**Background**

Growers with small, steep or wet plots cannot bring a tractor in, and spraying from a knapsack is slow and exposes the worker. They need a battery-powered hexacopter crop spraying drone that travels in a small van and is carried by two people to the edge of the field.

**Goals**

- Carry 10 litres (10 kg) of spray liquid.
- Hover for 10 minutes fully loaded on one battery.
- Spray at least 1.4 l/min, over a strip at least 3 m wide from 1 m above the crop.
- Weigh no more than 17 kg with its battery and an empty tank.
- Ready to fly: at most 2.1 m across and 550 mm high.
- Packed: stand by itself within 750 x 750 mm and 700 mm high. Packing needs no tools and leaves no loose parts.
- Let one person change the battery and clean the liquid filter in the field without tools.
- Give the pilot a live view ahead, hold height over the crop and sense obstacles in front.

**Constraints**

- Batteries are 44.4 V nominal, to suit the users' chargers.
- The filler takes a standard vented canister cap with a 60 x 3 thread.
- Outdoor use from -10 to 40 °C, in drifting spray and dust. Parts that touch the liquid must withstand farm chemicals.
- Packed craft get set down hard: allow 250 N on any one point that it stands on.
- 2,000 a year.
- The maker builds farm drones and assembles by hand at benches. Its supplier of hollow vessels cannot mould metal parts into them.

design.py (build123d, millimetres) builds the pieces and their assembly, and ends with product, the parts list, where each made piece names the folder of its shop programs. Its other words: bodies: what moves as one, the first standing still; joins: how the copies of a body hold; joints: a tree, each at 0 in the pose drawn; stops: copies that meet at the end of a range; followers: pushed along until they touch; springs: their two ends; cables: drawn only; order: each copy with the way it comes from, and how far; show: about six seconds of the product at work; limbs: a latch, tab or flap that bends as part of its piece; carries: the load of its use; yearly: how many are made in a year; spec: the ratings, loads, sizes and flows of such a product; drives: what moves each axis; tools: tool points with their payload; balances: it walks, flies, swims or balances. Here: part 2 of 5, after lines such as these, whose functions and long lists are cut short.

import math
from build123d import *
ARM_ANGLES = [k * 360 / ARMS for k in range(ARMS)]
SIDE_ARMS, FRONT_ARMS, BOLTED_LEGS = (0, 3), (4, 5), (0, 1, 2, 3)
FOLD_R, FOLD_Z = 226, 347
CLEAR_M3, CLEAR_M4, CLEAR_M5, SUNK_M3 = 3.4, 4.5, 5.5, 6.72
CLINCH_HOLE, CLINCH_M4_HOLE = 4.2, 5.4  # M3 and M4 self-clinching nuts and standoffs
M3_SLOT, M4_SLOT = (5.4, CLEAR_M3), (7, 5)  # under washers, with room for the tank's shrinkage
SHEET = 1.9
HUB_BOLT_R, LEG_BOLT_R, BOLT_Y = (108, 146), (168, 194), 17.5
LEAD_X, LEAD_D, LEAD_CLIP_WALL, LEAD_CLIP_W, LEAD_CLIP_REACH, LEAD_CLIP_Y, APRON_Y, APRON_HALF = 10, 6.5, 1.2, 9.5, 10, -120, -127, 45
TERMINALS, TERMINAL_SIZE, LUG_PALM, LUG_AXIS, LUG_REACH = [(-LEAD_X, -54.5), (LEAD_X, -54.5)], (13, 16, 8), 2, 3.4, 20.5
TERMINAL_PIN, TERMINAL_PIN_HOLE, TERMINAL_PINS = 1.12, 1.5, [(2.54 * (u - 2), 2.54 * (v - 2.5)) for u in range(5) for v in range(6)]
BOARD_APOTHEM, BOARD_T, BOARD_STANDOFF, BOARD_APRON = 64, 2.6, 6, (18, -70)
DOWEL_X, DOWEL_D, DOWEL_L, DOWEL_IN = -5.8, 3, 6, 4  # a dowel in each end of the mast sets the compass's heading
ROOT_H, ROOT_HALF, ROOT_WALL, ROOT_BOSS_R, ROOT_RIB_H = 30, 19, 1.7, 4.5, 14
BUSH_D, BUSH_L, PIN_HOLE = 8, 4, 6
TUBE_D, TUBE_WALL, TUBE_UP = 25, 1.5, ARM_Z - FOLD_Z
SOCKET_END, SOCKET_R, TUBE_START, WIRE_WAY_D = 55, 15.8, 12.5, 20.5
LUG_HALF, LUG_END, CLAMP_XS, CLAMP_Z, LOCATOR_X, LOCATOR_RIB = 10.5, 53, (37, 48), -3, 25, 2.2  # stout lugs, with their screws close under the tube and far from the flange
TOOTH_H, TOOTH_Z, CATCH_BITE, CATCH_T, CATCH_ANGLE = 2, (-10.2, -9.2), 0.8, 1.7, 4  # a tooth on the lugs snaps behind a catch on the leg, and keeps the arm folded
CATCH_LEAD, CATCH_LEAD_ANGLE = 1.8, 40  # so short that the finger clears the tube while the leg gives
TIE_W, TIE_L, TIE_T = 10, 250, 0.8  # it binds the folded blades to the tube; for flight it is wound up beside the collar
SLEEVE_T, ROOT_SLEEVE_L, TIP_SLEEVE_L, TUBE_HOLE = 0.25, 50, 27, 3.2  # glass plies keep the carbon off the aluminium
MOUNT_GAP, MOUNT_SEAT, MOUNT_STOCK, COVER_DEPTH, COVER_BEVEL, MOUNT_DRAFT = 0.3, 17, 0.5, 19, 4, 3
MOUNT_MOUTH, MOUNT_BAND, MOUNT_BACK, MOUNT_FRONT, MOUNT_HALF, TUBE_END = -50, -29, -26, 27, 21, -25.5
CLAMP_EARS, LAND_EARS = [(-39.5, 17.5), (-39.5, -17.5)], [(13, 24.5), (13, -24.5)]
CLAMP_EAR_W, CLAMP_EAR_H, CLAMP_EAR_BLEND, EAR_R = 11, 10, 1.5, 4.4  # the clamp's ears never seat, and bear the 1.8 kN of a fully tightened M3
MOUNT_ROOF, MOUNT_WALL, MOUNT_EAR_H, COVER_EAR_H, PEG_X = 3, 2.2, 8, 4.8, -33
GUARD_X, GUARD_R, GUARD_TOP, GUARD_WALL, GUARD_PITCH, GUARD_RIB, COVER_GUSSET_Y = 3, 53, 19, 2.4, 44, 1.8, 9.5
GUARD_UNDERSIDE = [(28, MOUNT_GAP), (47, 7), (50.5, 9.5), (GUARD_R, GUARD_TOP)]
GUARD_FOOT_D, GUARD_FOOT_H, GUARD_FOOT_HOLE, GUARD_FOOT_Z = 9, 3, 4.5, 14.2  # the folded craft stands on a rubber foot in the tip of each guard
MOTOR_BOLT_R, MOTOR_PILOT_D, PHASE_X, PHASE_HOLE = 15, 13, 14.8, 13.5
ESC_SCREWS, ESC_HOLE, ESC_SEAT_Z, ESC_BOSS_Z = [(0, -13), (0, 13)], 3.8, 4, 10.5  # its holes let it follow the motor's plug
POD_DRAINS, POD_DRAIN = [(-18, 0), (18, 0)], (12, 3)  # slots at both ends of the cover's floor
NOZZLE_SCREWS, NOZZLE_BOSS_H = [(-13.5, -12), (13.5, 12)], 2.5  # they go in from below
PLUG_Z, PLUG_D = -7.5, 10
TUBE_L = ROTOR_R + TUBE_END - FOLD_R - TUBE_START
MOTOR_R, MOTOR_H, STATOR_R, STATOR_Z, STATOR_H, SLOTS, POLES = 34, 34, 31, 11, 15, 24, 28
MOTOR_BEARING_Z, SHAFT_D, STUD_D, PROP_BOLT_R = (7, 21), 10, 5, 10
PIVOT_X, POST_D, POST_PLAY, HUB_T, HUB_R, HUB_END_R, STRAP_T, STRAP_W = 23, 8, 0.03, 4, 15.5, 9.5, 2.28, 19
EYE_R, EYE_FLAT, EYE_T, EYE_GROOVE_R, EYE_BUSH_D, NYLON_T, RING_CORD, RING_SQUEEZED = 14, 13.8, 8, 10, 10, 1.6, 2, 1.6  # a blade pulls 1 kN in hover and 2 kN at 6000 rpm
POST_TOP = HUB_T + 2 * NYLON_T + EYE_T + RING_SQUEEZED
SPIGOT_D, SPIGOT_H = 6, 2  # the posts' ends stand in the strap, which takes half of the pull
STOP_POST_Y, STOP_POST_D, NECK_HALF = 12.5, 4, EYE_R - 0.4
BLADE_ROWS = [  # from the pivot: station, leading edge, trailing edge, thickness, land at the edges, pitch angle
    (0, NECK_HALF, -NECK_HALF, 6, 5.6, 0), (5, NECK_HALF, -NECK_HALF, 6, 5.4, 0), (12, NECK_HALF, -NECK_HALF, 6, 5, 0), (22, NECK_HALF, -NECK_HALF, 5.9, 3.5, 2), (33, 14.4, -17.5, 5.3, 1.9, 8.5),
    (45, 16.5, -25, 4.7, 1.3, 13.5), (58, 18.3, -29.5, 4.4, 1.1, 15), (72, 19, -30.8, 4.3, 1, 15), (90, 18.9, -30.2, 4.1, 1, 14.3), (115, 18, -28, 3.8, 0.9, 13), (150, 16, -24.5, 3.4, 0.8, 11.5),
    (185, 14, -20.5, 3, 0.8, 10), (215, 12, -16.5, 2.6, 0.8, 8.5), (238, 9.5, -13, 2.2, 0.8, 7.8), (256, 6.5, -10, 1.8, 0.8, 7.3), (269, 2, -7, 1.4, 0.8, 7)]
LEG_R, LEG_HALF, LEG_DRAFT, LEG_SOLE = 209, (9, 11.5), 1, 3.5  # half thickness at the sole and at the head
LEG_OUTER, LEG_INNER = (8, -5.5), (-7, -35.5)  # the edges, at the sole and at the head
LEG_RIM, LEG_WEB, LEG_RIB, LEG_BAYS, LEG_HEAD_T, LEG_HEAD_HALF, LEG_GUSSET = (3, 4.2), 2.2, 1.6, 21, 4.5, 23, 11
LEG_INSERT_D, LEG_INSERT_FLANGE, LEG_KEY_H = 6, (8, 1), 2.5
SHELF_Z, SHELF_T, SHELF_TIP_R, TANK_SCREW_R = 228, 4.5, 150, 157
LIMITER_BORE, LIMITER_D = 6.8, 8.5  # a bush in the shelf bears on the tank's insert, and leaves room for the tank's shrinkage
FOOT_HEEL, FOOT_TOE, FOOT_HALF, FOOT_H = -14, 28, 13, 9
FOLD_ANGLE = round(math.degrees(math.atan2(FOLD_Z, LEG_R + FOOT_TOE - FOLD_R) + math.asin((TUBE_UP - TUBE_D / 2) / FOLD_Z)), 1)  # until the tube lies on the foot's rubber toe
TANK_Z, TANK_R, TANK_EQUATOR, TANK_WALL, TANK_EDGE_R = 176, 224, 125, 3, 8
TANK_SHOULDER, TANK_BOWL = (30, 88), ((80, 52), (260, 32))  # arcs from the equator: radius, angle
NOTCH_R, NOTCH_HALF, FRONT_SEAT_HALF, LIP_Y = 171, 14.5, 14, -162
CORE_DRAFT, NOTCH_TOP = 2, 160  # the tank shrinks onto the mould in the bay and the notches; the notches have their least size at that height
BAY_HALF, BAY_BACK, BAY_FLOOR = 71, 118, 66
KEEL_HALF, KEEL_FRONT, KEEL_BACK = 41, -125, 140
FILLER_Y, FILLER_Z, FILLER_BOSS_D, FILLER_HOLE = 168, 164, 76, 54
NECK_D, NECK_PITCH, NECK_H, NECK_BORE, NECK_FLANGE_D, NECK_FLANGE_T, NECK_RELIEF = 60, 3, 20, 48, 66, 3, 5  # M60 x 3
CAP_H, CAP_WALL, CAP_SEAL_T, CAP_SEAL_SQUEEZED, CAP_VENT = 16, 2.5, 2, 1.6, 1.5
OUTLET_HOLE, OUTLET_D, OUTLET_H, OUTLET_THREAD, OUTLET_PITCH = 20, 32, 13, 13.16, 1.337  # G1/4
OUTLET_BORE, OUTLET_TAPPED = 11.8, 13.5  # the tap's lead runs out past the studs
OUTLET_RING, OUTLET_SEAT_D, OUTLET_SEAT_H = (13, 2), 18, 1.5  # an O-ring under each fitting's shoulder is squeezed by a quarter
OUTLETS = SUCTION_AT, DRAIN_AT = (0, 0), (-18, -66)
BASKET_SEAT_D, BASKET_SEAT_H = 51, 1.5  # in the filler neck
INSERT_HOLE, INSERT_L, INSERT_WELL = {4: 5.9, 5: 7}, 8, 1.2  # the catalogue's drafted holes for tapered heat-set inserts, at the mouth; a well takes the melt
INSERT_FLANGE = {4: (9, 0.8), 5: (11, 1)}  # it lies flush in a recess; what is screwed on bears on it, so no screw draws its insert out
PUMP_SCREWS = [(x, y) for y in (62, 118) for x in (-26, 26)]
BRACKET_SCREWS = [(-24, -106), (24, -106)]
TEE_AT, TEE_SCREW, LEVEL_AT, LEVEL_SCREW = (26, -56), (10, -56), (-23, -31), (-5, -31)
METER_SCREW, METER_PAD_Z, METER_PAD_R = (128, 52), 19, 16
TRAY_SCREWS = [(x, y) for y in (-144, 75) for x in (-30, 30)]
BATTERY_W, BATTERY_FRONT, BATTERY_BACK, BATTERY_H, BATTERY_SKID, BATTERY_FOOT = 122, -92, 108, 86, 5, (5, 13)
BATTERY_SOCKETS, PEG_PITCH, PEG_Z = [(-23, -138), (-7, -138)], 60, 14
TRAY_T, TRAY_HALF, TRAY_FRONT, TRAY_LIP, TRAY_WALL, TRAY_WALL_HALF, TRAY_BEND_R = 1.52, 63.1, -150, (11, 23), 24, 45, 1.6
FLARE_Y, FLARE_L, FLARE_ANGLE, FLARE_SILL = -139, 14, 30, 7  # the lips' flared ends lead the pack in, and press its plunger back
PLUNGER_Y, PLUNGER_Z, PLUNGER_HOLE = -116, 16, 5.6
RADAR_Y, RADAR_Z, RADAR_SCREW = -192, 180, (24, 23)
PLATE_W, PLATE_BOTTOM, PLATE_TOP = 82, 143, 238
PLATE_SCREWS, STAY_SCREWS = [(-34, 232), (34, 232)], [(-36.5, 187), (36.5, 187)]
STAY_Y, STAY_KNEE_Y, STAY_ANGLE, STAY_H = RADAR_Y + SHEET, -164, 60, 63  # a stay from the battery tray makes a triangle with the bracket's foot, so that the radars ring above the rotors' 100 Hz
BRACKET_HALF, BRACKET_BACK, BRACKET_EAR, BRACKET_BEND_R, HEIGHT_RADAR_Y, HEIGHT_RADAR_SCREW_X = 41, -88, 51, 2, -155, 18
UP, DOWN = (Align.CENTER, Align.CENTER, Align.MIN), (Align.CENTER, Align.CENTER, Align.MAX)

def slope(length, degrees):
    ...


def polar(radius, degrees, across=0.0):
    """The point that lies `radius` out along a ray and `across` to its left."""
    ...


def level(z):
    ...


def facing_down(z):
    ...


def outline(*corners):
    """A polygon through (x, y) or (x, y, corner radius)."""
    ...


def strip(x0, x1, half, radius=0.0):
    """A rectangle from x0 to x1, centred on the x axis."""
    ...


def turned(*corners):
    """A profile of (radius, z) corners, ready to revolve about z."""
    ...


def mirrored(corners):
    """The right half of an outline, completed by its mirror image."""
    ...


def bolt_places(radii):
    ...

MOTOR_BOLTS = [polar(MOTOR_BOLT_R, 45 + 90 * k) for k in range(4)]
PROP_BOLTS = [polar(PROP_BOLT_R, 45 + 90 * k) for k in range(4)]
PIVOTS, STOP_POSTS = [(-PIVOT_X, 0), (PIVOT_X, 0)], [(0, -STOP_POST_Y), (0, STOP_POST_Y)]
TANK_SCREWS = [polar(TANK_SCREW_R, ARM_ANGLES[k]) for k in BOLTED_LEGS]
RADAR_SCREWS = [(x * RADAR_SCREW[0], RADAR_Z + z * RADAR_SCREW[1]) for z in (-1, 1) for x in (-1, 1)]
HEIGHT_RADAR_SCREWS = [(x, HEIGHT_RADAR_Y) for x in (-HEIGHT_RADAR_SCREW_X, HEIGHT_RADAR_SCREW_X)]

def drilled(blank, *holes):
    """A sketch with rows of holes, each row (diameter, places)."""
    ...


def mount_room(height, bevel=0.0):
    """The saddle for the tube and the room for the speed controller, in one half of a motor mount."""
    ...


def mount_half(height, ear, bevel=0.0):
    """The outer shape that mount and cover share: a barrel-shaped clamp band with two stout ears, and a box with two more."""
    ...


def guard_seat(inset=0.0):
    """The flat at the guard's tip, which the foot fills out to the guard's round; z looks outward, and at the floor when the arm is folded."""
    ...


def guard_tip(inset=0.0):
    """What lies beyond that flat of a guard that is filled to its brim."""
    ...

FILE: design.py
def mount_casting(stock=0.0):
    """The motor mount as it leaves the die, with that much stock on the motor's seat."""
    guard = turned((10, MOUNT_GAP), *GUARD_UNDERSIDE, (GUARD_R - GUARD_WALL, GUARD_TOP), (48.3, 11), (45.9, 9.2), (27.6, MOUNT_GAP + GUARD_WALL), (10, MOUNT_GAP + GUARD_WALL))
    axis, roof = Axis((GUARD_X, 0, 0), (0, 0, 1)), MOUNT_SEAT - MOUNT_ROOF
    with BuildPart() as mount:
        revolve(Pos(GUARD_X, 0) * guard, axis)
        extrude(strip(0, 80, 80), GUARD_TOP + 1, taper=MOUNT_DRAFT, mode=Mode.INTERSECT)
        with Locations((GUARD_X, 0)), PolarLocations(38, 4, -1.5 * GUARD_PITCH, 4 * GUARD_PITCH):
            Cone(5.5, 6.2, 12, align=UP, mode=Mode.SUBTRACT)  # vents
        with BuildPart():  # ribs under the guard, between the vents
            with BuildSketch(level(MOUNT_GAP)), Locations((GUARD_X, 0)), PolarLocations(38, 3, -GUARD_PITCH, 3 * GUARD_PITCH):
                Rectangle(30, GUARD_RIB)
            extrude(amount=12, taper=-MOUNT_DRAFT)
            revolve(Pos(GUARD_X, 0) * turned((27, MOUNT_GAP), (38, MOUNT_GAP), (50.5, 9.8), (46, 8), (27, MOUNT_GAP + 1)), axis, mode=Mode.INTERSECT)
        add(guard_tip(GUARD_WALL))  # the rim runs straight across the tip, as a seat for the foot
        split(bisect_by=guard_seat(), keep=Keep.BOTTOM)
        add(mount_half(MOUNT_SEAT + stock, MOUNT_EAR_H))
        add(mount_room(roof), mode=Mode.SUBTRACT)
        with Locations(*[(x, y, roof) for x, y in ESC_SCREWS]):
            Cone(3.2, 3.5, roof - ESC_BOSS_Z, align=DOWN)  # bosses for the speed controller
        for x, diameter in ((0, MOTOR_PILOT_D), (PHASE_X, PHASE_HOLE)):  # cored: the motor's pilot and the way for its plug
            with Locations((x, 0, roof - 1)):
                Cone(diameter / 2 - 0.2, diameter / 2 - 0.5, MOUNT_ROOF + 2, align=UP, mode=Mode.SUBTRACT)
    return mount.part


def make_motor_mount():
    with BuildPart() as mount:
        add(mount_casting(MOUNT_STOCK))
        with Locations((0, 0, MOUNT_SEAT)):
            Cylinder(36, 1, align=UP, mode=Mode.SUBTRACT)  # the motor's seat is milled
            Cylinder(MOTOR_PILOT_D / 2, MOUNT_ROOF, align=DOWN, mode=Mode.SUBTRACT)
            with Locations((PHASE_X, 0)):
                Cylinder(PHASE_HOLE / 2, MOUNT_ROOF, align=DOWN, mode=Mode.SUBTRACT)
            with Locations(*MOTOR_BOLTS):
                Cylinder(CLEAR_M4 / 2, MOUNT_ROOF, align=DOWN, mode=Mode.SUBTRACT)
        with Locations(*CLAMP_EARS, *LAND_EARS, *ESC_SCREWS):
            Cylinder(1.5, MOUNT_SEAT, align=UP, mode=Mode.SUBTRACT)  # M3
        with Locations(guard_seat()):
            Hole(GUARD_FOOT_HOLE / 2, GUARD_WALL)
    return mount.part


def cover_casting():
    """Built like the mount, open side down; it is fitted upside down. It bears on the mount at its front ears, so that the rear screws clamp the tube."""
    floor = COVER_DEPTH - MOUNT_WALL
    with BuildPart() as cover:
        add(mount_half(COVER_DEPTH, COVER_EAR_H, COVER_BEVEL))
        with BuildPart():  # gussets under the guard
            with BuildSketch(level(MOUNT_GAP)), Locations((MOUNT_FRONT + 2, -COVER_GUSSET_Y), (MOUNT_FRONT + 2, COVER_GUSSET_Y)):
                Rectangle(10, GUARD_RIB + 0.8)
            extrude(amount=10, taper=MOUNT_DRAFT)
            extrude(Plane.XZ * outline((MOUNT_FRONT - 1.5, MOUNT_GAP), (MOUNT_FRONT + 6, MOUNT_GAP), (MOUNT_FRONT + 5.8, 1.5), (MOUNT_FRONT - 1.5, 9)), MOUNT_HALF, both=True, mode=Mode.INTERSECT)
        add(mount_room(floor, COVER_BEVEL), mode=Mode.SUBTRACT)
        with Locations(*[(x, y, MOUNT_GAP) for x, y in LAND_EARS]):
            Cone(3.6, 3.9, 2 * MOUNT_GAP, align=DOWN)  # lands
        with Locations((PEG_X, 0, TUBE_D / 2 + 1)):
            Cone(1.35, 1.55, 2.5, align=DOWN)  # peg in the tube
        with Locations(*[(x, -y, floor + 0.5) for x, y in NOZZLE_SCREWS]):
            Cone(3.2, 3.5, NOZZLE_BOSS_H + 0.5, align=DOWN)
        for ears, high in ((CLAMP_EARS, CLAMP_EAR_H), (LAND_EARS, COVER_EAR_H)):
            with Locations(*[(x, y, -MOUNT_GAP) for x, y in ears]):
                Cone(CLEAR_M3 / 2 + 0.35, CLEAR_M3 / 2, high + 2 * MOUNT_GAP, align=UP, mode=Mode.SUBTRACT)
        with BuildSketch(facing_down(COVER_DEPTH)), Locations(*POD_DRAINS):
            SlotOverall(*POD_DRAIN, rotation=90)
        extrude(amount=MOUNT_WALL, taper=-MOUNT_DRAFT, mode=Mode.SUBTRACT)
        with Locations((MOUNT_FRONT, 0, -PLUG_Z)):
            Cylinder(PLUG_D / 2, 8, rotation=(0, 90, 0), mode=Mode.SUBTRACT)
    return cover.part


def make_mount_cover():
    with BuildPart() as cover:
        add(cover_casting())
        with Locations(facing_down(COVER_DEPTH)), Locations(*NOZZLE_SCREWS):
            Cylinder(1.5, MOUNT_WALL + NOZZLE_BOSS_H, align=UP, mode=Mode.SUBTRACT)  # M3
    return cover.part


# ---------------------------------------------------------------- propeller


def hub_outline():
    with BuildSketch() as sketch:
        angle = math.degrees(math.acos((HUB_R - HUB_END_R) / PIVOT_X))
        (x0, y0), (x1, y1) = polar(HUB_R, angle), polar(HUB_END_R, angle)
        with BuildLine():
            ThreePointArc((-x0, y0), (0, HUB_R), (x0, y0))
            Line((x0, y0), (PIVOT_X + x1, y1))
            ThreePointArc((PIVOT_X + x1, y1), (PIVOT_X + HUB_END_R, 0), (PIVOT_X + x1, -y1))
            Line((PIVOT_X + x1, -y1), (x0, -y0))
            ThreePointArc((x0, -y0), (0, -HUB_R), (-x0, -y0))
            Line((-x0, -y0), (-PIVOT_X - x1, -y1))
            ThreePointArc((-PIVOT_X - x1, -y1), (-PIVOT_X - HUB_END_R, 0), (-PIVOT_X - x1, y1))
            Line((-PIVOT_X - x1, y1), (-x0, y0))
        make_face()
    return sketch.sketch


def make_blade_hub():
    with BuildPart() as hub:
        extrude(hub_outline(), HUB_T)
        with Locations(*PIVOTS):
            Cylinder((POST_D - POST_PLAY) / 2, POST_TOP, align=UP)  # f7, for the blades' bushes
            Cylinder(SPIGOT_D / 2, POST_TOP + SPIGOT_H, align=UP)
            Cylinder(2, POST_TOP + SPIGOT_H, align=UP, mode=Mode.SUBTRACT)  # M4
        with Locations(*STOP_POSTS):
            Cylinder(STOP_POST_D / 2, POST_TOP, align=UP)
        with Locations(*[(x, y, HUB_T) for x, y in PROP_BOLTS]):
            CounterSinkHole(CLEAR_M3 / 2, SUNK_M3 / 2, HUB_T, 90)
        Cylinder(STUD_D / 2, HUB_T, align=UP, mode=Mode.SUBTRACT)  # on the motor's pilot
    return hub.part


def make_blade_strap():
    with BuildPart() as strap:
        with BuildSketch():
            SlotCenterToCenter(2 * PIVOT_X, STRAP_W)
            with Locations(*PIVOTS):
                Circle(SPIGOT_D / 2 + 0.05, mode=Mode.SUBTRACT)
            Circle(CLEAR_M5 / 2, mode=Mode.SUBTRACT)
        extrude(amount=STRAP_T)
    return strap.part


def aerofoil(station, leading, trailing, thickness, land, pitch):
    """A blade's section: arched above, flatter below, with a land at each edge."""
    def at(share, rise):
        y = leading + share * (trailing - leading)
        return (station, y, slope(y, pitch) + rise)

    body, arch = (thickness - land) * 4 / 3, 0.5 + min(pitch, 7) / 28
    with BuildLine() as section:
        Bezier(at(0, land / 2), at(0.06, land / 2 + arch * body), at(0.5, land / 2 + arch * body), at(1, land / 2))
        Line(at(1, land / 2), at(1, -land / 2))
        Bezier(at(1, -land / 2), at(0.5, -land / 2 - (1 - arch) * body), at(0.06, -land / 2 - (1 - arch) * body), at(0, -land / 2))
        Line(at(0, -land / 2), at(0, land / 2))
    return Face(section.wire())


def make_blade_ccw():
    with BuildPart() as blade:
        loft([aerofoil(*row) for row in BLADE_ROWS])
        revolve(turned((0, -EYE_T / 2), (EYE_R - 0.15, -EYE_T / 2, 0.8), (EYE_R, 0), (EYE_R - 0.15, EYE_T / 2, 0.8), (0, EYE_T / 2)))
        split(bisect_by=Plane.YZ.offset(-EYE_FLAT))  # a flat for the gate
        for side in (-1, 1):  # a groove in each face cores the eye
            face, floor = side * EYE_T / 2, side * (EYE_T / 2 - 1.8)
            revolve(turned((EYE_GROOVE_R - 1.2, face), (EYE_GROOVE_R - 0.9, floor, 0.7), (EYE_GROOVE_R + 0.9, floor, 0.7), (EYE_GROOVE_R + 1.2, face)), mode=Mode.SUBTRACT)
        Cylinder(EYE_BUSH_D / 2, EYE_T, mode=Mode.SUBTRACT)
    return blade.part


def make_blade_cw():
    with BuildPart() as blade:
        mirror(make_blade_ccw(), Plane.XZ)
    return blade.part


# ---------------------------------------------------------------- legs


LEG_TOP = FOLD_Z - LEG_HEAD_T
LEG_BOLTS = [(r - LEG_R, y) for r, y in bolt_places(LEG_BOLT_R)]


def along_leg(ends, z):
    """A size that runs evenly from the sole to the head."""
    return ends[0] + (ends[1] - ends[0]) * (z - LEG_SOLE) / (LEG_TOP - LEG_SOLE)


def leg_edge(ends, z, rims=0):
    """A point on an edge, or that many rims further out."""
    return (along_leg(ends, z) + rims * along_leg(LEG_RIM, z), z)


def shrunk(triangle, by):
    """A triangle whose sides are moved inward."""
    sides = [math.dist(triangle[k - 1], triangle[k - 2]) for k in range(3)]
    centre = [sum(s * p[i] for s, p in zip(sides, triangle)) / sum(sides) for i in (0, 1)]
    half = sum(sides) / 2
    inradius = math.sqrt(math.prod(half - s for s in sides) / half)
    return outline(*[tuple(c + (v - c) * (1 - by / inradius) for c, v in zip(centre, p)) for p in triangle])


def on_folded_socket(x, z):
    """Where a point of the folded socket lies beside the leg."""
    out, up = polar(x, -FOLD_ANGLE, z)
    return (FOLD_R - LEG_R + out, FOLD_Z + up)


CATCH_BACK = LUG_END + TOOTH_H + 0.7
CATCH_ROOT = leg_edge(LEG_OUTER, on_folded_socket(CATCH_BACK + CATCH_T / 2, -23)[1])


def leg_catch():
    """A springy finger whose barb has a lead-in, and holds the socket's tooth with a flank of 45 degrees."""
    (low, high), tooth = TOOTH_Z, LUG_END + TOOTH_H
    barb = math.sqrt((math.hypot(tooth, low) - CATCH_BITE) ** 2 - (high + 1) ** 2)
    flank = high + tooth + 0.1  # x + z along it
    end = flank - barb + 0.4 + CATCH_LEAD
    corners = [(CATCH_BACK, -25), (CATCH_BACK, flank - CATCH_BACK), (barb, flank - barb), (barb, flank - barb + 0.4), (barb + slope(CATCH_LEAD, CATCH_LEAD_ANGLE), end), (CATCH_BACK + CATCH_T, end), (CATCH_BACK + CATCH_T, -25)]
    return outline(*[on_folded_socket(*corner) for corner in reversed(corners)])


def leg_moulding():
    """The leg as it leaves the mould: a web with a zigzag of ribs on both sides. It thickens toward its head, and its rims flare into it."""
    tip, under, wide = SHELF_TIP_R - LEG_R, SHELF_Z - SHELF_T, LEG_HALF[1]
    side = outline(leg_edge(LEG_OUTER, LEG_SOLE), leg_edge(LEG_OUTER, LEG_TOP + 1), leg_edge(LEG_INNER, LEG_TOP + 1), (*leg_edge(LEG_INNER, SHELF_Z), 2), (tip, SHELF_Z), (tip, under),
                   (tip + 14, under), (*leg_edge(LEG_INNER, under - 9), 12), leg_edge(LEG_INNER, LEG_SOLE))
    front = outline(*mirrored([(LEG_HALF[0], LEG_SOLE), (wide, LEG_TOP), (wide, LEG_TOP + 1)]))
    low = LEG_TOP - 2 * LEG_GUSSET
    flare = outline(*mirrored([(along_leg(LEG_HALF, low), low), (wide, LEG_TOP - LEG_GUSSET, 24), (LEG_HEAD_HALF - 1, LEG_TOP), (LEG_HEAD_HALF - 1, LEG_TOP + 1)]))
    heights = [LEG_SOLE + 22 + k * (LEG_TOP - LEG_SOLE - 30) / LEG_BAYS for k in range(LEG_BAYS + 1)]
    nodes = [leg_edge(LEG_INNER, z, 1) if k % 2 else leg_edge(LEG_OUTER, z, -1) for k, z in enumerate(heights)]
    pockets = [shrunk(nodes[k:k + 3], LEG_RIB / 2) for k in range(LEG_BAYS - 1)]
    pockets.append(shrunk([leg_edge(LEG_INNER, heights[0], 1), *nodes[:2]], LEG_RIB / 2))
    pockets.append(shrunk([leg_edge(LEG_OUTER, heights[-1], -1), *nodes[-2:]], LEG_RIB / 2))
    for sill, head in ((LEG_SOLE + 3, heights[0] - 1), (heights[-1] + 1, LEG_TOP)):
        pockets.append(outline(leg_edge(LEG_INNER, sill, 1), leg_edge(LEG_OUTER, sill, -1), leg_edge(LEG_OUTER, head, -1), leg_edge(LEG_INNER, head, 1)))
    pockets.append(outline((tip + 22, SHELF_Z - 3), leg_edge(LEG_INNER, under - 9, 0.1), leg_edge(LEG_INNER, SHELF_Z - 3, 0.1)))
    inner, outer = (r - LEG_R for r in LEG_BOLT_R)
    with BuildPart() as leg:
        extrude(Plane.XZ * side, wide, taper=LEG_DRAFT)
        extrude(Plane.XZ * leg_catch(), wide, taper=0.55)
        extrude(Plane.YZ * front, 80, both=True, mode=Mode.INTERSECT)
        with BuildPart():  # gussets
            for ends, a, b in ((LEG_INNER, 0, 1), (LEG_OUTER, -1, 0)):
                extrude(Plane.XZ * outline(leg_edge(ends, low - 1, a), leg_edge(ends, low - 1, b), leg_edge(ends, LEG_TOP + 1.5, b), leg_edge(ends, LEG_TOP + 1.5, a)), LEG_HEAD_HALF, taper=LEG_DRAFT)
            extrude(Plane.YZ * flare, 80, both=True, mode=Mode.INTERSECT)
        extrude(Plane.XZ * outline((inner - 6, LEG_TOP), (LEG_OUTER[1] + 1, LEG_TOP), (LEG_OUTER[1] + 1, FOLD_Z), (inner - 6, FOLD_Z)), LEG_HEAD_HALF, taper=0.55)
        for x in (inner + 7.5, outer - 7.5):  # keys that stand between the root's walls
            key = outline((x - 1.2, FOLD_Z - 1), (x + 1.2, FOLD_Z - 1), (x + 1, FOLD_Z + LEG_KEY_H), (x - 1, FOLD_Z + LEG_KEY_H))
            extrude(Plane.XZ * key, ROOT_HALF - ROOT_WALL - 0.3, taper=0.55)
        mirror(about=Plane.XZ)
        with BuildPart(mode=Mode.SUBTRACT):
            extrude(Plane.XZ.offset(-wide) * Sketch([pocket.face() for pocket in pockets]), wide - LEG_WEB / 2, taper=LEG_DRAFT)
            mirror(about=Plane.XZ)
    return leg.part

def make_leg():
    with BuildPart() as leg:
        add(leg_moulding())
        with Locations(*[(x, y, FOLD_Z) for x, y in LEG_BOLTS]):
            Cylinder(LEG_INSERT_D / 2, LEG_HEAD_T, align=DOWN, mode=Mode.SUBTRACT)
        with Locations((TANK_SCREW_R - LEG_R, 0, SHELF_Z)):
            Cylinder(LIMITER_D / 2, SHELF_T, align=DOWN, mode=Mode.SUBTRACT)
    return leg.part


def make_foot():
    def plan(z, heel, toe, half):
        return level(z) * outline((heel, -half, 5), (toe - 16, -half, 10), (toe, -half + 7, 3), (toe, half - 7, 3), (toe - 16, half, 10), (heel, half, 5))

    with BuildPart() as foot:
        loft([plan(0, FOOT_HEEL, FOOT_TOE, FOOT_HALF), plan(3, FOOT_HEEL + 0.2, FOOT_TOE - 0.4, FOOT_HALF - 0.2), plan(FOOT_H, FOOT_HEEL + 2, FOOT_TOE - 11, FOOT_HALF - 1.2)], ruled=True)
        extrude(level(LEG_SOLE) * strip(LEG_INNER[0], LEG_OUTER[0] - 0.3, LEG_HALF[0] - 0.2), FOOT_H, mode=Mode.SUBTRACT)  # grips the leg
    return foot.part


# ---------------------------------------------------------------- tank


def tank_section(inset):
    """Half section of the tank: a round shoulder over a shallow bowl."""
    equator = (TANK_R - inset, TANK_EQUATOR)
    with BuildSketch() as sketch:
        with BuildLine():
            shoulder = JernArc(equator, (0, 1), TANK_SHOULDER[0] - inset, TANK_SHOULDER[1])
            side = JernArc(equator, (0, -1), TANK_BOWL[0][0] - inset, -TANK_BOWL[0][1])
            bowl = JernArc(side @ 1, side % 1, TANK_BOWL[1][0] - inset, -TANK_BOWL[1][1])
            top, bottom = (arc @ 1 - (arc % 1) * ((arc @ 1).X / (arc % 1).X) for arc in (shoulder, bowl))
            Polyline(shoulder @ 1, top, bottom, bowl @ 1)
        make_face()
    return Plane.XZ * sketch.sketch


def tank_front(inset):
    """In plan, what is cut from the tank for the two front legs and the radar."""
    angle, back, half = ARM_ANGLES[-1], NOTCH_R - inset, NOTCH_HALF + inset
    lip = LIP_Y + inset
    x = (back - lip * math.sin(math.radians(angle))) / math.cos(math.radians(angle))
    return outline(*mirrored([polar(300, angle, half), (*polar(back, angle, half), 4 + inset), (x, lip, 40 - inset)]))


def tank_bay(inset):
    with BuildPart() as bay:
        with Locations((0, BAY_BACK + inset, BAY_FLOOR - inset)):
            Box(2 * (BAY_HALF + inset), 450, 150, align=(Align.CENTER, Align.MAX, Align.MIN))
        draft(bay.faces().filter_by(Axis.Z, reverse=True), level(BAY_FLOOR), -CORE_DRAFT)
        fillet(bay.edges().filter_by(lambda e: e.center().Y > -300 and e.center().Z < BAY_FLOOR + 100), 8 + inset)
    return bay.part


KEEL_INSERTS = [*PUMP_SCREWS, *BRACKET_SCREWS, TEE_SCREW, LEVEL_SCREW]
INSERTS_BELOW = [*[(x, y, 0, 4) for x, y in KEEL_INSERTS], (*METER_SCREW, METER_PAD_Z, 4), *[(x, y, SHELF_Z - TANK_Z, 5) for x, y in TANK_SCREWS]]


def leg_notch(inset, half, full):
    """The room for a leg's bracket under the tank and, if full, for the leg beside it. It widens downward."""
    ceiling, tip, back = SHELF_Z - TANK_Z + inset, SHELF_TIP_R - 4 - inset, NOTCH_R + 1 - inset
    upper = [(300, 220), (back + slope(220 - NOTCH_TOP, 1), 220), (back - slope(NOTCH_TOP - ceiling, 1), ceiling, 6 - inset)] if full else [(300, ceiling)]
    with BuildPart() as notch:
        extrude(Plane.XZ * outline((tip - slope(ceiling + 20, CORE_DRAFT), -20), (300, -20), *upper, (tip, ceiling, 5 + inset)), half + inset, both=True)
        draft(notch.faces().filter_by(Plane.XZ), level(NOTCH_TOP if full else ceiling), CORE_DRAFT)
        sides = [e for face in notch.faces().filter_by(lambda f: abs(f.normal_at().Y) > 0.9) for e in face.edges()]
        fillet([e for e in sides if e.center().X < 299 and -19 < e.center().Z < 219], 3 + inset)
    return notch.part


def insert_pocket(size, inset):
    """The blind hole for an insert, from z = 0 up; with an inset, the wall that closes over it."""
    (flange, sunk), mouth, top = INSERT_FLANGE[size], INSERT_HOLE[size] / 2 + inset, INSERT_L + INSERT_WELL + inset
    rim, end = flange / 2 + 0.1, mouth - slope(top - sunk, CORE_DRAFT)
    side = [(mouth + sunk, -1), (mouth + sunk, inset), (mouth, inset + sunk), (end, top, inset + 0.3)] if inset else [(rim + slope(1 + sunk, 5), -1), (rim, sunk), (mouth, sunk), (end, top)]
    with BuildPart() as pocket:
        revolve(turned((0, -1), *side, (0, top)))
    return pocket.part


def tank_body(inset=0.0):
    """The tank's outside, or with its wall as inset, the room for the liquid."""
    notch, seat = leg_notch(inset, NOTCH_HALF, True), leg_notch(inset, FRONT_SEAT_HALF, False)
    with BuildPart() as tank:
        revolve(Rot(0, 0, 30) * tank_section(inset))
        add([Rot(0, 0, ARM_ANGLES[k]) * notch for k in BOLTED_LEGS], mode=Mode.SUBTRACT)
        fillet(tank.edges(Select.NEW), TANK_EDGE_R - 1 - inset)
        extrude(tank_front(inset), 200, mode=Mode.SUBTRACT)
        fillet(tank.edges(Select.NEW), TANK_EDGE_R - inset)
        add(tank_bay(inset), mode=Mode.SUBTRACT)
        fillet(tank.edges(Select.NEW), TANK_EDGE_R - 2 - inset)
        add([Rot(0, 0, ARM_ANGLES[k]) * seat for k in FRONT_ARMS], mode=Mode.SUBTRACT)
        fillet(tank.edges(Select.NEW), 4.5 - inset)
        with BuildPart(mode=Mode.PRIVATE) as keel:  # a flat underside for pump, outlet and radars
            extrude(level(inset) * outline(*mirrored([(KEEL_HALF - inset, KEEL_FRONT + inset, 14 - inset), (KEEL_HALF - inset, KEEL_BACK - inset, 14 - inset)])), 45)
            fillet(keel.edges().group_by(Axis.Z)[0], 5 - inset)
        with BuildPart(mode=Mode.PRIVATE) as pad:  # for the flow meter
            with Locations((*METER_SCREW, METER_PAD_Z + inset)):
                Cylinder(METER_PAD_R - inset, 30, align=UP)
            fillet(pad.edges().group_by(Axis.Z)[0], 5 - inset)
        with BuildPart(mode=Mode.PRIVATE) as boss:  # for the filler neck
            with Locations((0, FILLER_Y, FILLER_Z - inset)):
                Cylinder(FILLER_BOSS_D / 2 - inset, 30, align=DOWN)
            fillet(boss.edges().group_by(Axis.Z)[-1], 4.5 - inset)
        for bulge in (keel, pad, boss):
            add(bulge.part)
            fillet(tank.edges(Select.NEW), 1 + inset)
        add([Pos(x, y, z) * insert_pocket(size, inset) for x, y, z, size in INSERTS_BELOW], mode=Mode.SUBTRACT)
        add([Pos(x, y, BAY_FLOOR) * Rot(180, 0, 0) * insert_pocket(4, inset) for x, y in TRAY_SCREWS], mode=Mode.SUBTRACT)
    return tank.part


def make_tank():
    with BuildPart() as tank:
        add(tank_body())
        add(tank_body(TANK_WALL), mode=Mode.SUBTRACT)
        with Locations((0, FILLER_Y, FILLER_Z)):
            Cylinder(FILLER_HOLE / 2, TANK_WALL + 1, align=DOWN, mode=Mode.SUBTRACT)
        with Locations(*OUTLETS):
            Cylinder(OUTLET_HOLE / 2, TANK_WALL + 1, align=UP, mode=Mode.SUBTRACT)
    return tank.part


NECK_ROOT, NECK_SPIGOT = NECK_D / 2 - 0.7 * NECK_PITCH, FILLER_HOLE / 2 - 0.1


def make_filler_neck():
    bore, crest, flange, relief, lead = NECK_BORE / 2, NECK_D / 2, NECK_FLANGE_D / 2, NECK_FLANGE_T + NECK_RELIEF, NECK_D / 2 - NECK_ROOT
    with BuildPart() as neck:  # spin-welded onto the tank
        revolve(turned((bore, -TANK_WALL), (NECK_SPIGOT - 0.5, -TANK_WALL), (NECK_SPIGOT, -TANK_WALL + 0.5), (NECK_SPIGOT, 0), (flange, 0), (flange, NECK_FLANGE_T), (NECK_ROOT, NECK_FLANGE_T),
                       (NECK_ROOT, relief), (crest, relief), (crest, NECK_H - lead), (NECK_ROOT, NECK_H), (BASKET_SEAT_D / 2, NECK_H), (BASKET_SEAT_D / 2, NECK_H - BASKET_SEAT_H), (bore, NECK_H - BASKET_SEAT_H)))
    return neck.part


def make_cap_seal():
    with BuildPart() as seal:
        with BuildSketch():
            Circle(NECK_D / 2 - 0.2)
            Circle(NECK_BORE / 2 - 1, mode=Mode.SUBTRACT)
        extrude(amount=CAP_SEAL_T)
    return seal.part


def outlet_profile():
    """(radius, z) of the outlet boss, from its spigot to the face for the fitting."""
    spigot, boss = OUTLET_HOLE / 2 - 0.05, OUTLET_D / 2
    return [(spigot - 0.5, TANK_WALL), (spigot, TANK_WALL - 0.5), (spigot, 0), (boss, 0), (boss, -3), (11.5, -6), (11.5, -OUTLET_H + 0.5), (11, -OUTLET_H)]


def make_outlet_boss():
    with BuildPart() as boss:  # spin-welded into the keel
        revolve(turned((OUTLET_BORE / 2, -OUTLET_H), (OUTLET_BORE / 2, TANK_WALL), *outlet_profile()))
        with Locations((0, 0, -OUTLET_H)):
            Cylinder(OUTLET_THREAD / 2, OUTLET_TAPPED, align=UP, mode=Mode.SUBTRACT)
            Cylinder(OUTLET_SEAT_D / 2, OUTLET_SEAT_H, align=UP, mode=Mode.SUBTRACT)
    return boss.part


def bent(corners, thickness, radius):
    """The section of a bent sheet, from the corners of its outer face; it turns left at each."""
    def shifted(k):
        ways = [(Vector(*corners[j + 1]) - Vector(*corners[j])).normalized() for j in (k - 1, k) if 0 <= j < len(corners) - 1]
        mitre = (ways[0] + ways[-1]) * thickness / (1 + ways[0].dot(ways[-1]))
        return (corners[k][0] - mitre.Y, corners[k][1] + mitre.X)

    last = len(corners) - 1
    outer = [(*c, radius + thickness) if 0 < k < last else c for k, c in enumerate(corners)]
    inner = [(*shifted(k), radius) if 0 < k < last else shifted(k) for k in range(last, -1, -1)]
    return outline(*outer, *inner)


TRAY_BACK = BATTERY_BACK + 0.5 + TRAY_T
TRAY_FLOOR_HALF, TRAY_FLOOR_BACK = TRAY_HALF - TRAY_T - TRAY_BEND_R - 1, TRAY_BACK - TRAY_T - TRAY_BEND_R - 1
TRAY_LIP_Y = (FLARE_Y + 4, BATTERY_BACK - 15)
TRAY_LIP_TOP = [(TRAY_LIP_Y[0], TRAY_LIP[1]), (PLUNGER_Y + 10, TRAY_LIP[1]), (PLUNGER_Y + 40, TRAY_LIP[0]), (TRAY_LIP_Y[1], TRAY_LIP[0])]
STAY_DROP = slope(STAY_KNEE_Y - STAY_Y, STAY_ANGLE)
TRAY_SLOTS, TRAY_SLOT = [(0, y) for y in range(-80, 61, 20)], (70, 9)


def tray_flare():
    """The flared end of the right lip, in plan."""
    out, back = polar(FLARE_L, FLARE_ANGLE - 90), polar(TRAY_T, FLARE_ANGLE + 180)
    tip = (TRAY_HALF + out[0], FLARE_Y + out[1])
    return outline((TRAY_HALF - TRAY_T, TRAY_LIP_Y[0]), (TRAY_HALF - TRAY_T, FLARE_Y - slope(TRAY_T, FLARE_ANGLE / 2), TRAY_BEND_R + TRAY_T), (tip[0] + back[0], tip[1] + back[1]), tip,
                   (TRAY_HALF, FLARE_Y, TRAY_BEND_R), (TRAY_HALF, TRAY_LIP_Y[0]))


def make_battery_tray():
    floor = outline(*mirrored([(TRAY_FLOOR_HALF, TRAY_FRONT, 8), (TRAY_FLOOR_HALF, TRAY_FLOOR_BACK)]))
    lips = bent([(-TRAY_HALF, TRAY_LIP[1]), (-TRAY_HALF, 0), (TRAY_HALF, 0), (TRAY_HALF, TRAY_LIP[1])], TRAY_T, TRAY_BEND_R)
    wall = bent([(0, 0), (TRAY_BACK, 0), (TRAY_BACK, TRAY_WALL)], TRAY_T, TRAY_BEND_R)
    stay = bent([(TRAY_FRONT, TRAY_T), (STAY_KNEE_Y, TRAY_T), (STAY_Y, TRAY_T - STAY_DROP), (STAY_Y, TRAY_T - STAY_H)], TRAY_T, TRAY_BEND_R)
    with BuildPart() as tray:
        extrude(Plane.XZ.offset(-TRAY_LIP_Y[1]) * lips, TRAY_LIP_Y[1] - TRAY_LIP_Y[0])
        extrude(Plane.YZ * outline((TRAY_LIP_Y[0], 0), (TRAY_LIP_Y[1], 0), *reversed(TRAY_LIP_TOP)), TRAY_HALF + 1, both=True, mode=Mode.INTERSECT)
        with BuildPart():
            extrude(level(FLARE_SILL) * tray_flare(), TRAY_LIP[1] - FLARE_SILL)
            mirror(about=Plane.YZ)
        with Locations((TRAY_HALF, PLUNGER_Y, PLUNGER_Z)):
            Cylinder(PLUNGER_HOLE / 2, 3 * TRAY_T, rotation=(0, 90, 0), mode=Mode.SUBTRACT)
        extrude(floor, TRAY_T)
        extrude(Plane.YZ * wall, TRAY_WALL_HALF, both=True)
        extrude(Plane.YZ * stay, BRACKET_HALF, both=True)
        with BuildSketch(Plane.XZ.offset(-STAY_Y)), Locations(*[(x, z - TANK_Z - BAY_FLOOR) for x, z in STAY_SCREWS]):
            SlotOverall(*M3_SLOT, rotation=90)
        extrude(amount=-TRAY_T, mode=Mode.SUBTRACT)
        with BuildSketch():
            with Locations(*TRAY_SLOTS):
                SlotOverall(*TRAY_SLOT)
            with Locations(*TRAY_SCREWS):
                SlotOverall(*M4_SLOT, rotation=90)
        extrude(amount=TRAY_T, mode=Mode.SUBTRACT)
        with Locations(*[(x, TRAY_BACK, PEG_Z) for x in (-PEG_PITCH / 2, PEG_PITCH / 2)]):
            Cylinder(3.5, 3 * TRAY_T, rotation=(90, 0, 0), mode=Mode.SUBTRACT)  # for the battery's pegs
    return tray.part


BRACKET_BOTTOM = TANK_Z - SHEET
BRACKET_TOP = PLATE_TOP - 1
BRACKET_EARS = [(BRACKET_BOTTOM + 8, BRACKET_BOTTOM + 19), (BRACKET_TOP - 14, BRACKET_TOP - 3)]
BRACKET_TIE_HOLES = [(x, (low + high) / 2) for low, high in BRACKET_EARS for x in (-BRACKET_EAR + 5, BRACKET_EAR - 5)]
BRACKET_WINDOW = (RADAR_SCREW[0] + 5, BRACKET_BOTTOM + 21, BRACKET_TOP - 14)  # half width, sill, head


def on_bracket(places):
    """(x, height over the floor) as places on the radar bracket, whose origin is its outer corner."""
    return [(x, z - BRACKET_BOTTOM) for x, z in places]


def make_radar_bracket():
    half, sill, head = BRACKET_WINDOW
    section = bent([(0, BRACKET_TOP - BRACKET_BOTTOM), (0, 0), (BRACKET_BACK - RADAR_Y, 0)], SHEET, BRACKET_BEND_R)
    with BuildPart() as bracket:
        extrude(Plane.YZ * section, BRACKET_HALF, both=True)
        for low, high in BRACKET_EARS:  # ears for cable ties
            extrude(Plane.XZ * outline(*mirrored([(BRACKET_EAR, z - BRACKET_BOTTOM, 4) for z in (low, high)])), -SHEET)
        extrude(Plane.XZ * outline(*mirrored([(half, z - BRACKET_BOTTOM, 3) for z in (sill, head)])), -SHEET, mode=Mode.SUBTRACT)
        with BuildSketch(Plane.XZ):
            with Locations(*on_bracket(PLATE_SCREWS)):
                Circle(CLINCH_HOLE / 2)
            with Locations(*on_bracket(STAY_SCREWS)):
                Circle(CLEAR_M3 / 2)
            with Locations(*on_bracket(BRACKET_TIE_HOLES)):
                Circle(2)
        extrude(amount=-SHEET, mode=Mode.SUBTRACT)
        for diameter, places in ((CLEAR_M5, BRACKET_SCREWS), (CLEAR_M3, HEIGHT_RADAR_SCREWS)):
            with Locations(*[(x, y - RADAR_Y) for x, y in places]):
                Cylinder(diameter / 2, SHEET, align=UP, mode=Mode.SUBTRACT)
    return bracket.part


def make_radar_plate():
    """Lying flat; its origin is the middle of its lower edge."""
    blank = outline(*mirrored([(PLATE_W / 2, 0, 2), (PLATE_W / 2, PLATE_TOP - PLATE_BOTTOM, 2)]))
    with BuildPart() as plate:
        extrude(drilled(blank, (CLEAR_M3, [(x, z - PLATE_BOTTOM) for x, z in STAY_SCREWS + PLATE_SCREWS + RADAR_SCREWS])), SHEET)
    return plate.part


# ---------------------------------------------------------------- standard parts

PITCH = {3: 0.5, 4: 0.7, 5: 0.8}
M3_WASHER_T, M4_WASHER_T, M5_WASHER_T = 0.5, 0.8, 1


def hexagon(across_flats):
    with BuildSketch() as sketch:
        RegularPolygon(across_flats / 2, 6, major_radius=False)
    return sketch.sketch


def shank(d, length):
    return [(0, -length), (d / 2 - 0.12 * d, -length), (d / 2, -length + 0.12 * d), (d / 2, 0)]


def cap_screw(d, length):
    """ISO 4762."""
    head, key = {3: (5.5, 2.5), 4: (7, 3), 5: (8.5, 4)}[d]
    with BuildPart() as screw:
        revolve(turned(*shank(d, length), (head / 2, 0), (head / 2, 0.9 * d), (head / 2 - 0.08 * d, d), (0, d)))
        extrude(level(d) * hexagon(key), -0.55 * d, mode=Mode.SUBTRACT)
    return screw.part


def button_screw(d, length):
    """ISO 7380."""
    head, high, key = 1.9 * d, 0.55 * d, {3: 2, 4: 2.5, 5: 3}[d]
    with BuildPart() as screw:
        revolve(turned(*shank(d, length), (head / 2, 0), (head / 2, 0.15 * high), (0.38 * head, 0.65 * high), (0.22 * head, high), (0, high)))
        extrude(level(high) * hexagon(key), -0.6 * high, mode=Mode.SUBTRACT)
    return screw.part


def sunk_screw(length):
    """ISO 10642, M3; z = 0 is the top of its head."""
    with BuildPart() as screw:
        revolve(turned(*shank(3, length)[:3], (1.5, 1.5 - SUNK_M3 / 2), (SUNK_M3 / 2, 0), (0, 0)))
        extrude(hexagon(2), -1.3, mode=Mode.SUBTRACT)
    return screw.part


def make_dowel():
    """ISO 2338."""
    with BuildPart() as dowel:
        Cylinder(DOWEL_D / 2, DOWEL_L, align=UP)
        chamfer(dowel.edges().filter_by(GeomType.CIRCLE), 0.3)
    return dowel.part


def tapered_insert(d):
    """Its flange ends at z = 0; its barbs, which melt 0.2 into the wall, are left off."""
    (flange, thick), mouth = INSERT_FLANGE[d], INSERT_HOLE[d] / 2 + 0.04
    with BuildPart() as insert:
        revolve(turned((d / 2, 0), (d / 2, -INSERT_L), (mouth - slope(INSERT_L - thick, CORE_DRAFT), -INSERT_L), (mouth, -thick), (flange / 2, -thick), (flange / 2, 0)))
    return insert.part


def make_leg_insert():
    """Its end, at z = 0, lies flush with the leg's head, so that the bolt clamps metal on metal; its knurl is left off."""
    flange, thick = LEG_INSERT_FLANGE
    with BuildPart() as insert:
        revolve(turned((2, -LEG_HEAD_T - thick), (flange / 2, -LEG_HEAD_T - thick), (flange / 2, -LEG_HEAD_T), (LEG_INSERT_D / 2 + 0.04, -LEG_HEAD_T), (LEG_INSERT_D / 2 + 0.04, -0.4), (LEG_INSERT_D / 2 - 0.1, 0), (2, 0)))
    return insert.part


def make_limiter():
    """A compression limiter; its knurl is left off."""
    outer = LIMITER_D / 2 + 0.04
    with BuildPart() as limiter:
        revolve(turned((LIMITER_BORE / 2, 0), (outer, 0), (outer, SHELF_T - 0.4), (outer - 0.15, SHELF_T), (LIMITER_BORE / 2, SHELF_T)))
    return limiter.part


def make_lock_nut():
    """ISO 10511, M3."""
    flats, steel, high = 5.5, 2.4, 4
    with BuildPart() as nut:
        extrude(hexagon(flats), steel)
        with Locations((0, 0, steel)):
            Cone(0.47 * flats, 0.4 * flats, high - steel, align=UP)
        Cylinder(1.5, high, align=UP, mode=Mode.SUBTRACT)
    return nut.part


def ring(bore, outside, low, high):
    with BuildPart() as part:
        revolve(turned((bore / 2, low), (outside / 2, low), (outside / 2, high), (bore / 2, high)))
    return part.part


def clinch_nut(d):
    hole, body, high = {3: (CLINCH_HOLE, 6.3, 1.5), 4: (CLINCH_M4_HOLE, 7.9, 2)}[d]
    with BuildPart() as nut:
        revolve(turned((d / 2, -0.9), (hole / 2, -0.9), (hole / 2, 0), (body / 2, 0), (body / 2, high), (d / 2, high)))
    return nut.part


def e_clip(pin):
    """DIN 6799, open toward +x."""
    with BuildPart() as clip:
        with BuildSketch():
            Circle({3.2: 7, 5: 11}[pin["groove"]] / 2)
            Circle(pin["groove"] / 2, mode=Mode.SUBTRACT)
            Rectangle(6, 0.82 * pin["groove"], align=(Align.MIN, Align.CENTER), mode=Mode.SUBTRACT)
        extrude(amount=pin["clip_t"])
    return clip.part


def make_lead_clip():
    """A P-clip; its screw is at the origin, and the lead runs along y."""
    outer = LEAD_D / 2 + LEAD_CLIP_WALL
    with BuildPart() as clip:
        with BuildSketch(Plane.XZ):
            with Locations((LEAD_CLIP_REACH, outer)):
                Circle(outer)
            with Locations((LEAD_CLIP_REACH, 0)):
                Rectangle(LEAD_CLIP_REACH + 4.5, 2 * LEAD_CLIP_WALL, align=(Align.MAX, Align.MIN))
            with Locations((LEAD_CLIP_REACH, outer)):
                Circle(LEAD_D / 2, mode=Mode.SUBTRACT)
        extrude(amount=LEAD_CLIP_W / 2, both=True)
        Cylinder(CLEAR_M4 / 2, 2 * LEAD_CLIP_WALL, align=UP, mode=Mode.SUBTRACT)
    return clip.part


def make_fold_bush():
    with BuildPart() as bush:
        revolve(turned((PIN_HOLE / 2, -BUSH_L), (BUSH_D / 2 - 0.3, -BUSH_L), (BUSH_D / 2, 0.5 - BUSH_L), (BUSH_D / 2, 0), (6, 0), (6, 1), (PIN_HOLE / 2 + 0.3, 1), (PIN_HOLE / 2, 0.7)))
    return bush.part


def make_blade_bush():
    """A wrapped bush; its joint is at -y, out of the loaded side."""
    lead = 0.6
    with BuildPart() as bush:
        Cylinder(EYE_BUSH_D / 2, EYE_T, align=UP)
        chamfer(bush.edges().filter_by(GeomType.CIRCLE), lead, slope(lead, 20), reference=bush.faces().filter_by(GeomType.CYLINDER)[0])
        Cylinder(POST_D / 2, 3 * EYE_T, mode=Mode.SUBTRACT)
        chamfer(bush.edges().filter_by(GeomType.CIRCLE).filter_by(lambda e: abs(e.radius - POST_D / 2) < 0.01), 0.2)
        with Locations((0, -EYE_BUSH_D / 2, 0)):
            Box(0.18, EYE_BUSH_D, 3 * EYE_T, mode=Mode.SUBTRACT)
    return bush.part


def rubber_grommet(hole, panel, wall):
    """Its panel lies from z = 0 down."""
    seat, bore, lip, edge = hole / 2, hole / 2 - wall, hole / 2 + wall, 0.4 * wall
    with BuildPart() as grommet:
        revolve(turned((bore, wall, edge / 2), (lip, wall, edge), (lip, 0, edge), (seat, 0), (seat, -panel), (lip, -panel, edge), (lip, -panel - wall, edge), (bore, -panel - wall, edge / 2)))
    return grommet.part


def sealing_grommet(hole, panel, bores):
    """Its panel lies from z = 0 down; a bore is (diameter, x, y). It is slit to each bore, so that it goes round cables with their plugs on; the slits are shut."""
    seat, lip = hole / 2, 1.2
    with BuildPart() as grommet:
        revolve(turned((0, -panel - 2 * lip), (seat - 0.5, -panel - 2 * lip), (seat + lip / 2, -panel - 0.3), (seat + lip / 2, -panel), (seat, -panel), (seat, 0), (seat + lip, 0), (seat + lip, lip, 0.6), (0, lip)))
        for diameter, x, y in bores:
            with Locations((x, y)):
                Cylinder(diameter / 2, 4 * (panel + lip), mode=Mode.SUBTRACT)
    return grommet.part


def make_terminal():
    """A press-fit block on the power board; the corners of its square pins cut into the plating of the holes."""
    with BuildPart() as terminal:
        Box(*TERMINAL_SIZE, align=UP)
        with Locations(*TERMINAL_PINS):
            Box(TERMINAL_PIN, TERMINAL_PIN, BOARD_T + 1, align=DOWN)
        with Locations((0, 0, TERMINAL_SIZE[2])):
            Cylinder(2.5, TERMINAL_SIZE[2] - 1, align=DOWN, mode=Mode.SUBTRACT)
    return terminal.part


def make_lead_lug():
    """Its palm lies on z = 0; the lead leaves toward -y."""
    with BuildPart() as lug:
        extrude(outline((-5.5, -6.5), (-2.5, -13), (2.5, -13), (5.5, -6.5), (5.5, 5.5, 5), (-5.5, 5.5, 5)), LUG_PALM)
        add(bore_along(LUG_AXIS, (0, 9 - LUG_REACH, LUG_AXIS), (0, -LUG_REACH, LUG_AXIS)))
        Cylinder(5.3 / 2, LUG_PALM, align=UP, mode=Mode.SUBTRACT)
    return lug.part


def make_friction_ring():
    with BuildPart() as o_ring:
        Torus((POST_D + RING_CORD) / 2, RING_CORD / 2)
    return o_ring.part


def make_outlet_ring():
    bore, cord = OUTLET_RING
    with BuildPart() as o_ring:
        Torus((bore + cord) / 2, cord / 2)
    return o_ring.part


def make_end_plug():
    with BuildPart() as plug:
        revolve(turned((0, 1.2), (6.3, 1.2, 0.8), (6.3, 0), (PLUG_D / 2 + 0.1, 0), (PLUG_D / 2 + 0.1, -MOUNT_WALL - 0.1), (PLUG_D / 2 + 0.5, -MOUNT_WALL - 0.1), (PLUG_D / 2 - 0.5, -3.8), (3, -3.8), (3, -0.5), (0, -0.5)))
    return plug.part


def make_guard_foot():
    """Its head stands on z = 0; the barb of its stem snaps out behind the guard's rim."""
    head, stem, behind = GUARD_FOOT_D / 2, GUARD_FOOT_HOLE / 2, -GUARD_WALL - 0.1
    with BuildPart() as foot:
        revolve(turned((0, GUARD_FOOT_H), (head, GUARD_FOOT_H, 1), (head, 0), (stem, 0), (stem, behind), (stem + 0.7, behind), (stem - 0.7, behind - 3), (0, behind - 3)))
    return foot.part


def make_blade_tie():
    """As it is wound round the tube for flight; its turns are drawn as one ring."""
    with BuildPart() as tie:
        Cylinder(round(math.sqrt(TUBE_D ** 2 / 4 + TIE_L * TIE_T / math.pi), 1), TIE_W, align=UP)
        Hole(TUBE_D / 2)
    return tie.part


def tube_sleeve(length, hole_x):
    """A glass-epoxy ply round the tube's end, from x = 0. It also covers the cut end, and lines the hole, which looks toward +y."""
    outer, bore = TUBE_D / 2, TUBE_D / 2 - TUBE_WALL
    with BuildPart() as sleeve:
        with Locations((hole_x, 0)):
            Cylinder(TUBE_HOLE / 2 + SLEEVE_T, TUBE_D, rotation=(-90, 0, 0), align=UP)
        revolve(outline((0, bore), (length, bore), (length, outer), (0, outer)), Axis.X, mode=Mode.INTERSECT)
        revolve(outline((0, bore), (SLEEVE_T, bore), (SLEEVE_T, outer - SLEEVE_T), (length, outer - SLEEVE_T), (length, outer), (0, outer)), Axis.X)
        with Locations((hole_x, 0)):
            Cylinder(TUBE_HOLE / 2, TUBE_D, rotation=(-90, 0, 0), align=UP, mode=Mode.SUBTRACT)
    return sleeve.part


def make_root_sleeve():
    return tube_sleeve(ROOT_SLEEVE_L, LOCATOR_X - TUBE_START)


def make_tip_sleeve():
    return tube_sleeve(TIP_SLEEVE_L, TUBE_END - PEG_X)


def make_arm_tube():
    outer, bore, under = TUBE_D / 2, TUBE_D / 2 - TUBE_WALL, TUBE_D / 2 - SLEEVE_T
    start, end, tip = SLEEVE_T, TUBE_L - SLEEVE_T, TUBE_L - TIP_SLEEVE_L
    with BuildPart() as tube:
        revolve(outline((start, bore), (end, bore), (end, under), (tip, under), (tip, outer), (ROOT_SLEEVE_L, outer), (ROOT_SLEEVE_L, under), (start, under)), Axis.X)
        with Locations((LOCATOR_X - TUBE_START, 0)):
            Cylinder(TUBE_HOLE / 2 + SLEEVE_T, TUBE_D, rotation=(-90, 0, 0), align=UP, mode=Mode.SUBTRACT)
        with Locations((TUBE_L + PEG_X - TUBE_END, 0)):
            Cylinder(TUBE_HOLE / 2 + SLEEVE_T, TUBE_D, align=DOWN, mode=Mode.SUBTRACT)
    return tube.part


# ---------------------------------------------------------------- motor

BEARING_D, BEARING_W, CORE_R, BELL_SKIRT, BELL_TOP = 22, 6, 13.5, 3.5, 32
MAGNET_R = (STATOR_R + 0.3, STATOR_R + 1.7)


def make_motor_base():
    lower, upper = MOTOR_BEARING_Z
    with BuildPart() as base:
        revolve(turned((0, -1.5), (MOTOR_PILOT_D / 2 - 0.35, -1.5), (MOTOR_PILOT_D / 2 - 0.05, -1.2), (MOTOR_PILOT_D / 2 - 0.05, 0), (22, 0), (30, 3), (30, 4.5), (19, 7), (CORE_R, 7), (CORE_R, upper + BEARING_W),
                       (BEARING_D / 2, upper + BEARING_W), (BEARING_D / 2, upper), (9.5, upper), (9.5, lower + BEARING_W), (BEARING_D / 2, lower + BEARING_W), (BEARING_D / 2, lower), (8, lower), (8, 2), (0, 2)))
        with Locations(*MOTOR_BOLTS):
            Cylinder(2, 6.3, align=UP, mode=Mode.SUBTRACT)
        with PolarLocations(24.5, 8, 22.5):
            Cylinder(3.5, 8, align=UP, mode=Mode.SUBTRACT)  # air inlets
        with Locations((PHASE_X, 0)):
            Cylinder(PHASE_PLUG_D / 2, PHASE_PLUG_IN, align=UP, mode=Mode.SUBTRACT)
        extrude(strip(PHASE_LEAD_X - 2, PHASE_LEAD_X + 2, 4.6, 1), STATOR_Z, mode=Mode.SUBTRACT)  # the way for the phase leads
    return base.part


def phase_plug_outline(play=0.0):
    """Round, with a flat for a key."""
    with BuildSketch() as sketch:
        Circle(PHASE_PLUG_D / 2 + play)
        split(bisect_by=Plane.YZ.offset(1 - PHASE_PLUG_D / 2 - play))
    return sketch.sketch


def make_phase_plug():
    """Three poles in one housing, which stands out of the motor's base and through the mount's roof."""
    with BuildPart() as plug:
        Cylinder(PHASE_PLUG_D / 2, PHASE_PLUG_IN, align=UP)
        extrude(phase_plug_outline(), -PHASE_PLUG_OUT)
        chamfer(plug.edges().group_by(Axis.Z)[0], 0.6)
    return plug.part


def make_motor_bearing():
    """6900-2RS."""
    with BuildPart() as bearing:
        revolve(turned((SHAFT_D / 2, 0), (6.7, 0), (6.7, 0.3), (9.4, 0.3), (9.4, 0), (BEARING_D / 2, 0), (BEARING_D / 2, BEARING_W), (9.4, BEARING_W), (9.4, BEARING_W - 0.3), (6.7, BEARING_W - 0.3), (6.7, BEARING_W), (SHAFT_D / 2, BEARING_W)))
    return bearing.part


def make_motor_stator():
    low, high = STATOR_Z, STATOR_Z + STATOR_H
    with BuildPart() as stator:
        revolve(turned((CORE_R, low), (20, low), (21, low - 3), (28.5, low - 3), (29.5, low), (STATOR_R, low), (STATOR_R, high), (29.5, high), (28.5, high + 3), (21, high + 3), (20, high), (CORE_R, high)))
        with PolarLocations(26, SLOTS):
            Box(12, 1.2, 2 * MOTOR_H + 10, mode=Mode.SUBTRACT)  # between the coils
    return stator.part


def make_motor_magnets():
    with BuildPart() as magnets:
        with BuildSketch(level(STATOR_Z)):
            Circle(MAGNET_R[1])
            Circle(MAGNET_R[0], mode=Mode.SUBTRACT)
            with PolarLocations(MAGNET_R[0], POLES):
                Rectangle(2, 1.4, mode=Mode.SUBTRACT)
        extrude(amount=STATOR_H)
    return magnets.part

STUD_H = POST_TOP + STRAP_T + 1.5


def make_motor_bell():
    lower, upper = MOTOR_BEARING_Z[0] - 0.05, MOTOR_BEARING_Z[1] + BEARING_W + 0.05
    shaft, stud = SHAFT_D / 2 - 0.02, STUD_D / 2 - 0.02
    with BuildPart() as bell:
        revolve(turned((0, lower - 2.5), (6.5, lower - 2.5), (6.5, lower), (shaft, lower), (shaft, upper), (6.5, upper), (6.5, 28), (14, 28), (17, 30), (MAGNET_R[1], 30), (MAGNET_R[1], BELL_SKIRT), (MOTOR_R - 0.5, BELL_SKIRT),
                       (MOTOR_R, BELL_SKIRT + 1), (MOTOR_R, BELL_TOP - 1.5), (MOTOR_R - 1.5, BELL_TOP), (16, BELL_TOP), (HUB_R, MOTOR_H), (stud, MOTOR_H), (stud, MOTOR_H + STUD_H - 0.5), (stud - 0.5, MOTOR_H + STUD_H), (0, MOTOR_H + STUD_H)))
        with BuildSketch(level(29.5)):
            with PolarLocations(24, 6, 30):
                RectangleRounded(12, 15, 3)  # air outlets
        extrude(amount=5, mode=Mode.SUBTRACT)
        with Locations((0, 0, BELL_TOP)), PolarLocations(MOTOR_R, 12, 15):
            Box(6, 7, 3, mode=Mode.SUBTRACT)  # notches round the rim
        with Locations(*[(x, y, MOTOR_H) for x, y in PROP_BOLTS]):
            Cylinder(1.5, 5.3, align=DOWN, mode=Mode.SUBTRACT)
    return bell.part


# ---------------------------------------------------------------- electrics

XT60 = (17, 16, 8.4)  # an XT60 socket: long, wide, high
XT60_PLUG_L = 14
RADIO_Y, RADIO_SIZE, GNSS_D, GNSS_H, GNSS_THREAD = -60, (44, 26, 12), 52, 13, 6.3
PHASE_PLUG_D, PHASE_PLUG_IN, PHASE_PLUG_OUT, PHASE_SOCKET_TOP, PHASE_LEAD_X = 13, 5, 12.8, 11, 19.3
PUMP_PLUG_AT, PUMP_PLUG_L, PUMP_PLUG_D = (56, 124, 180), 36, 13
CAMERA_SIZE, CAMERA_FOOT, LAMP_X, VIDEO_SIZE = (100, 34, 36), 5, 33, (64, 27, 20)
RADAR_SIZE, RADAR_BOSS, HEIGHT_RADAR_SIZE, PLUG_H = (66, 18, 62), 3, (50, 50, 16), 30


def case(size, radius, edge=1.0):
    """A small housing that stands on z = 0."""
    with BuildPart() as box:
        with BuildSketch():
            RectangleRounded(size[0], size[1], radius)
        extrude(amount=size[2])
        fillet(box.edges().group_by(Axis.Z)[-1], edge)
    return box.part
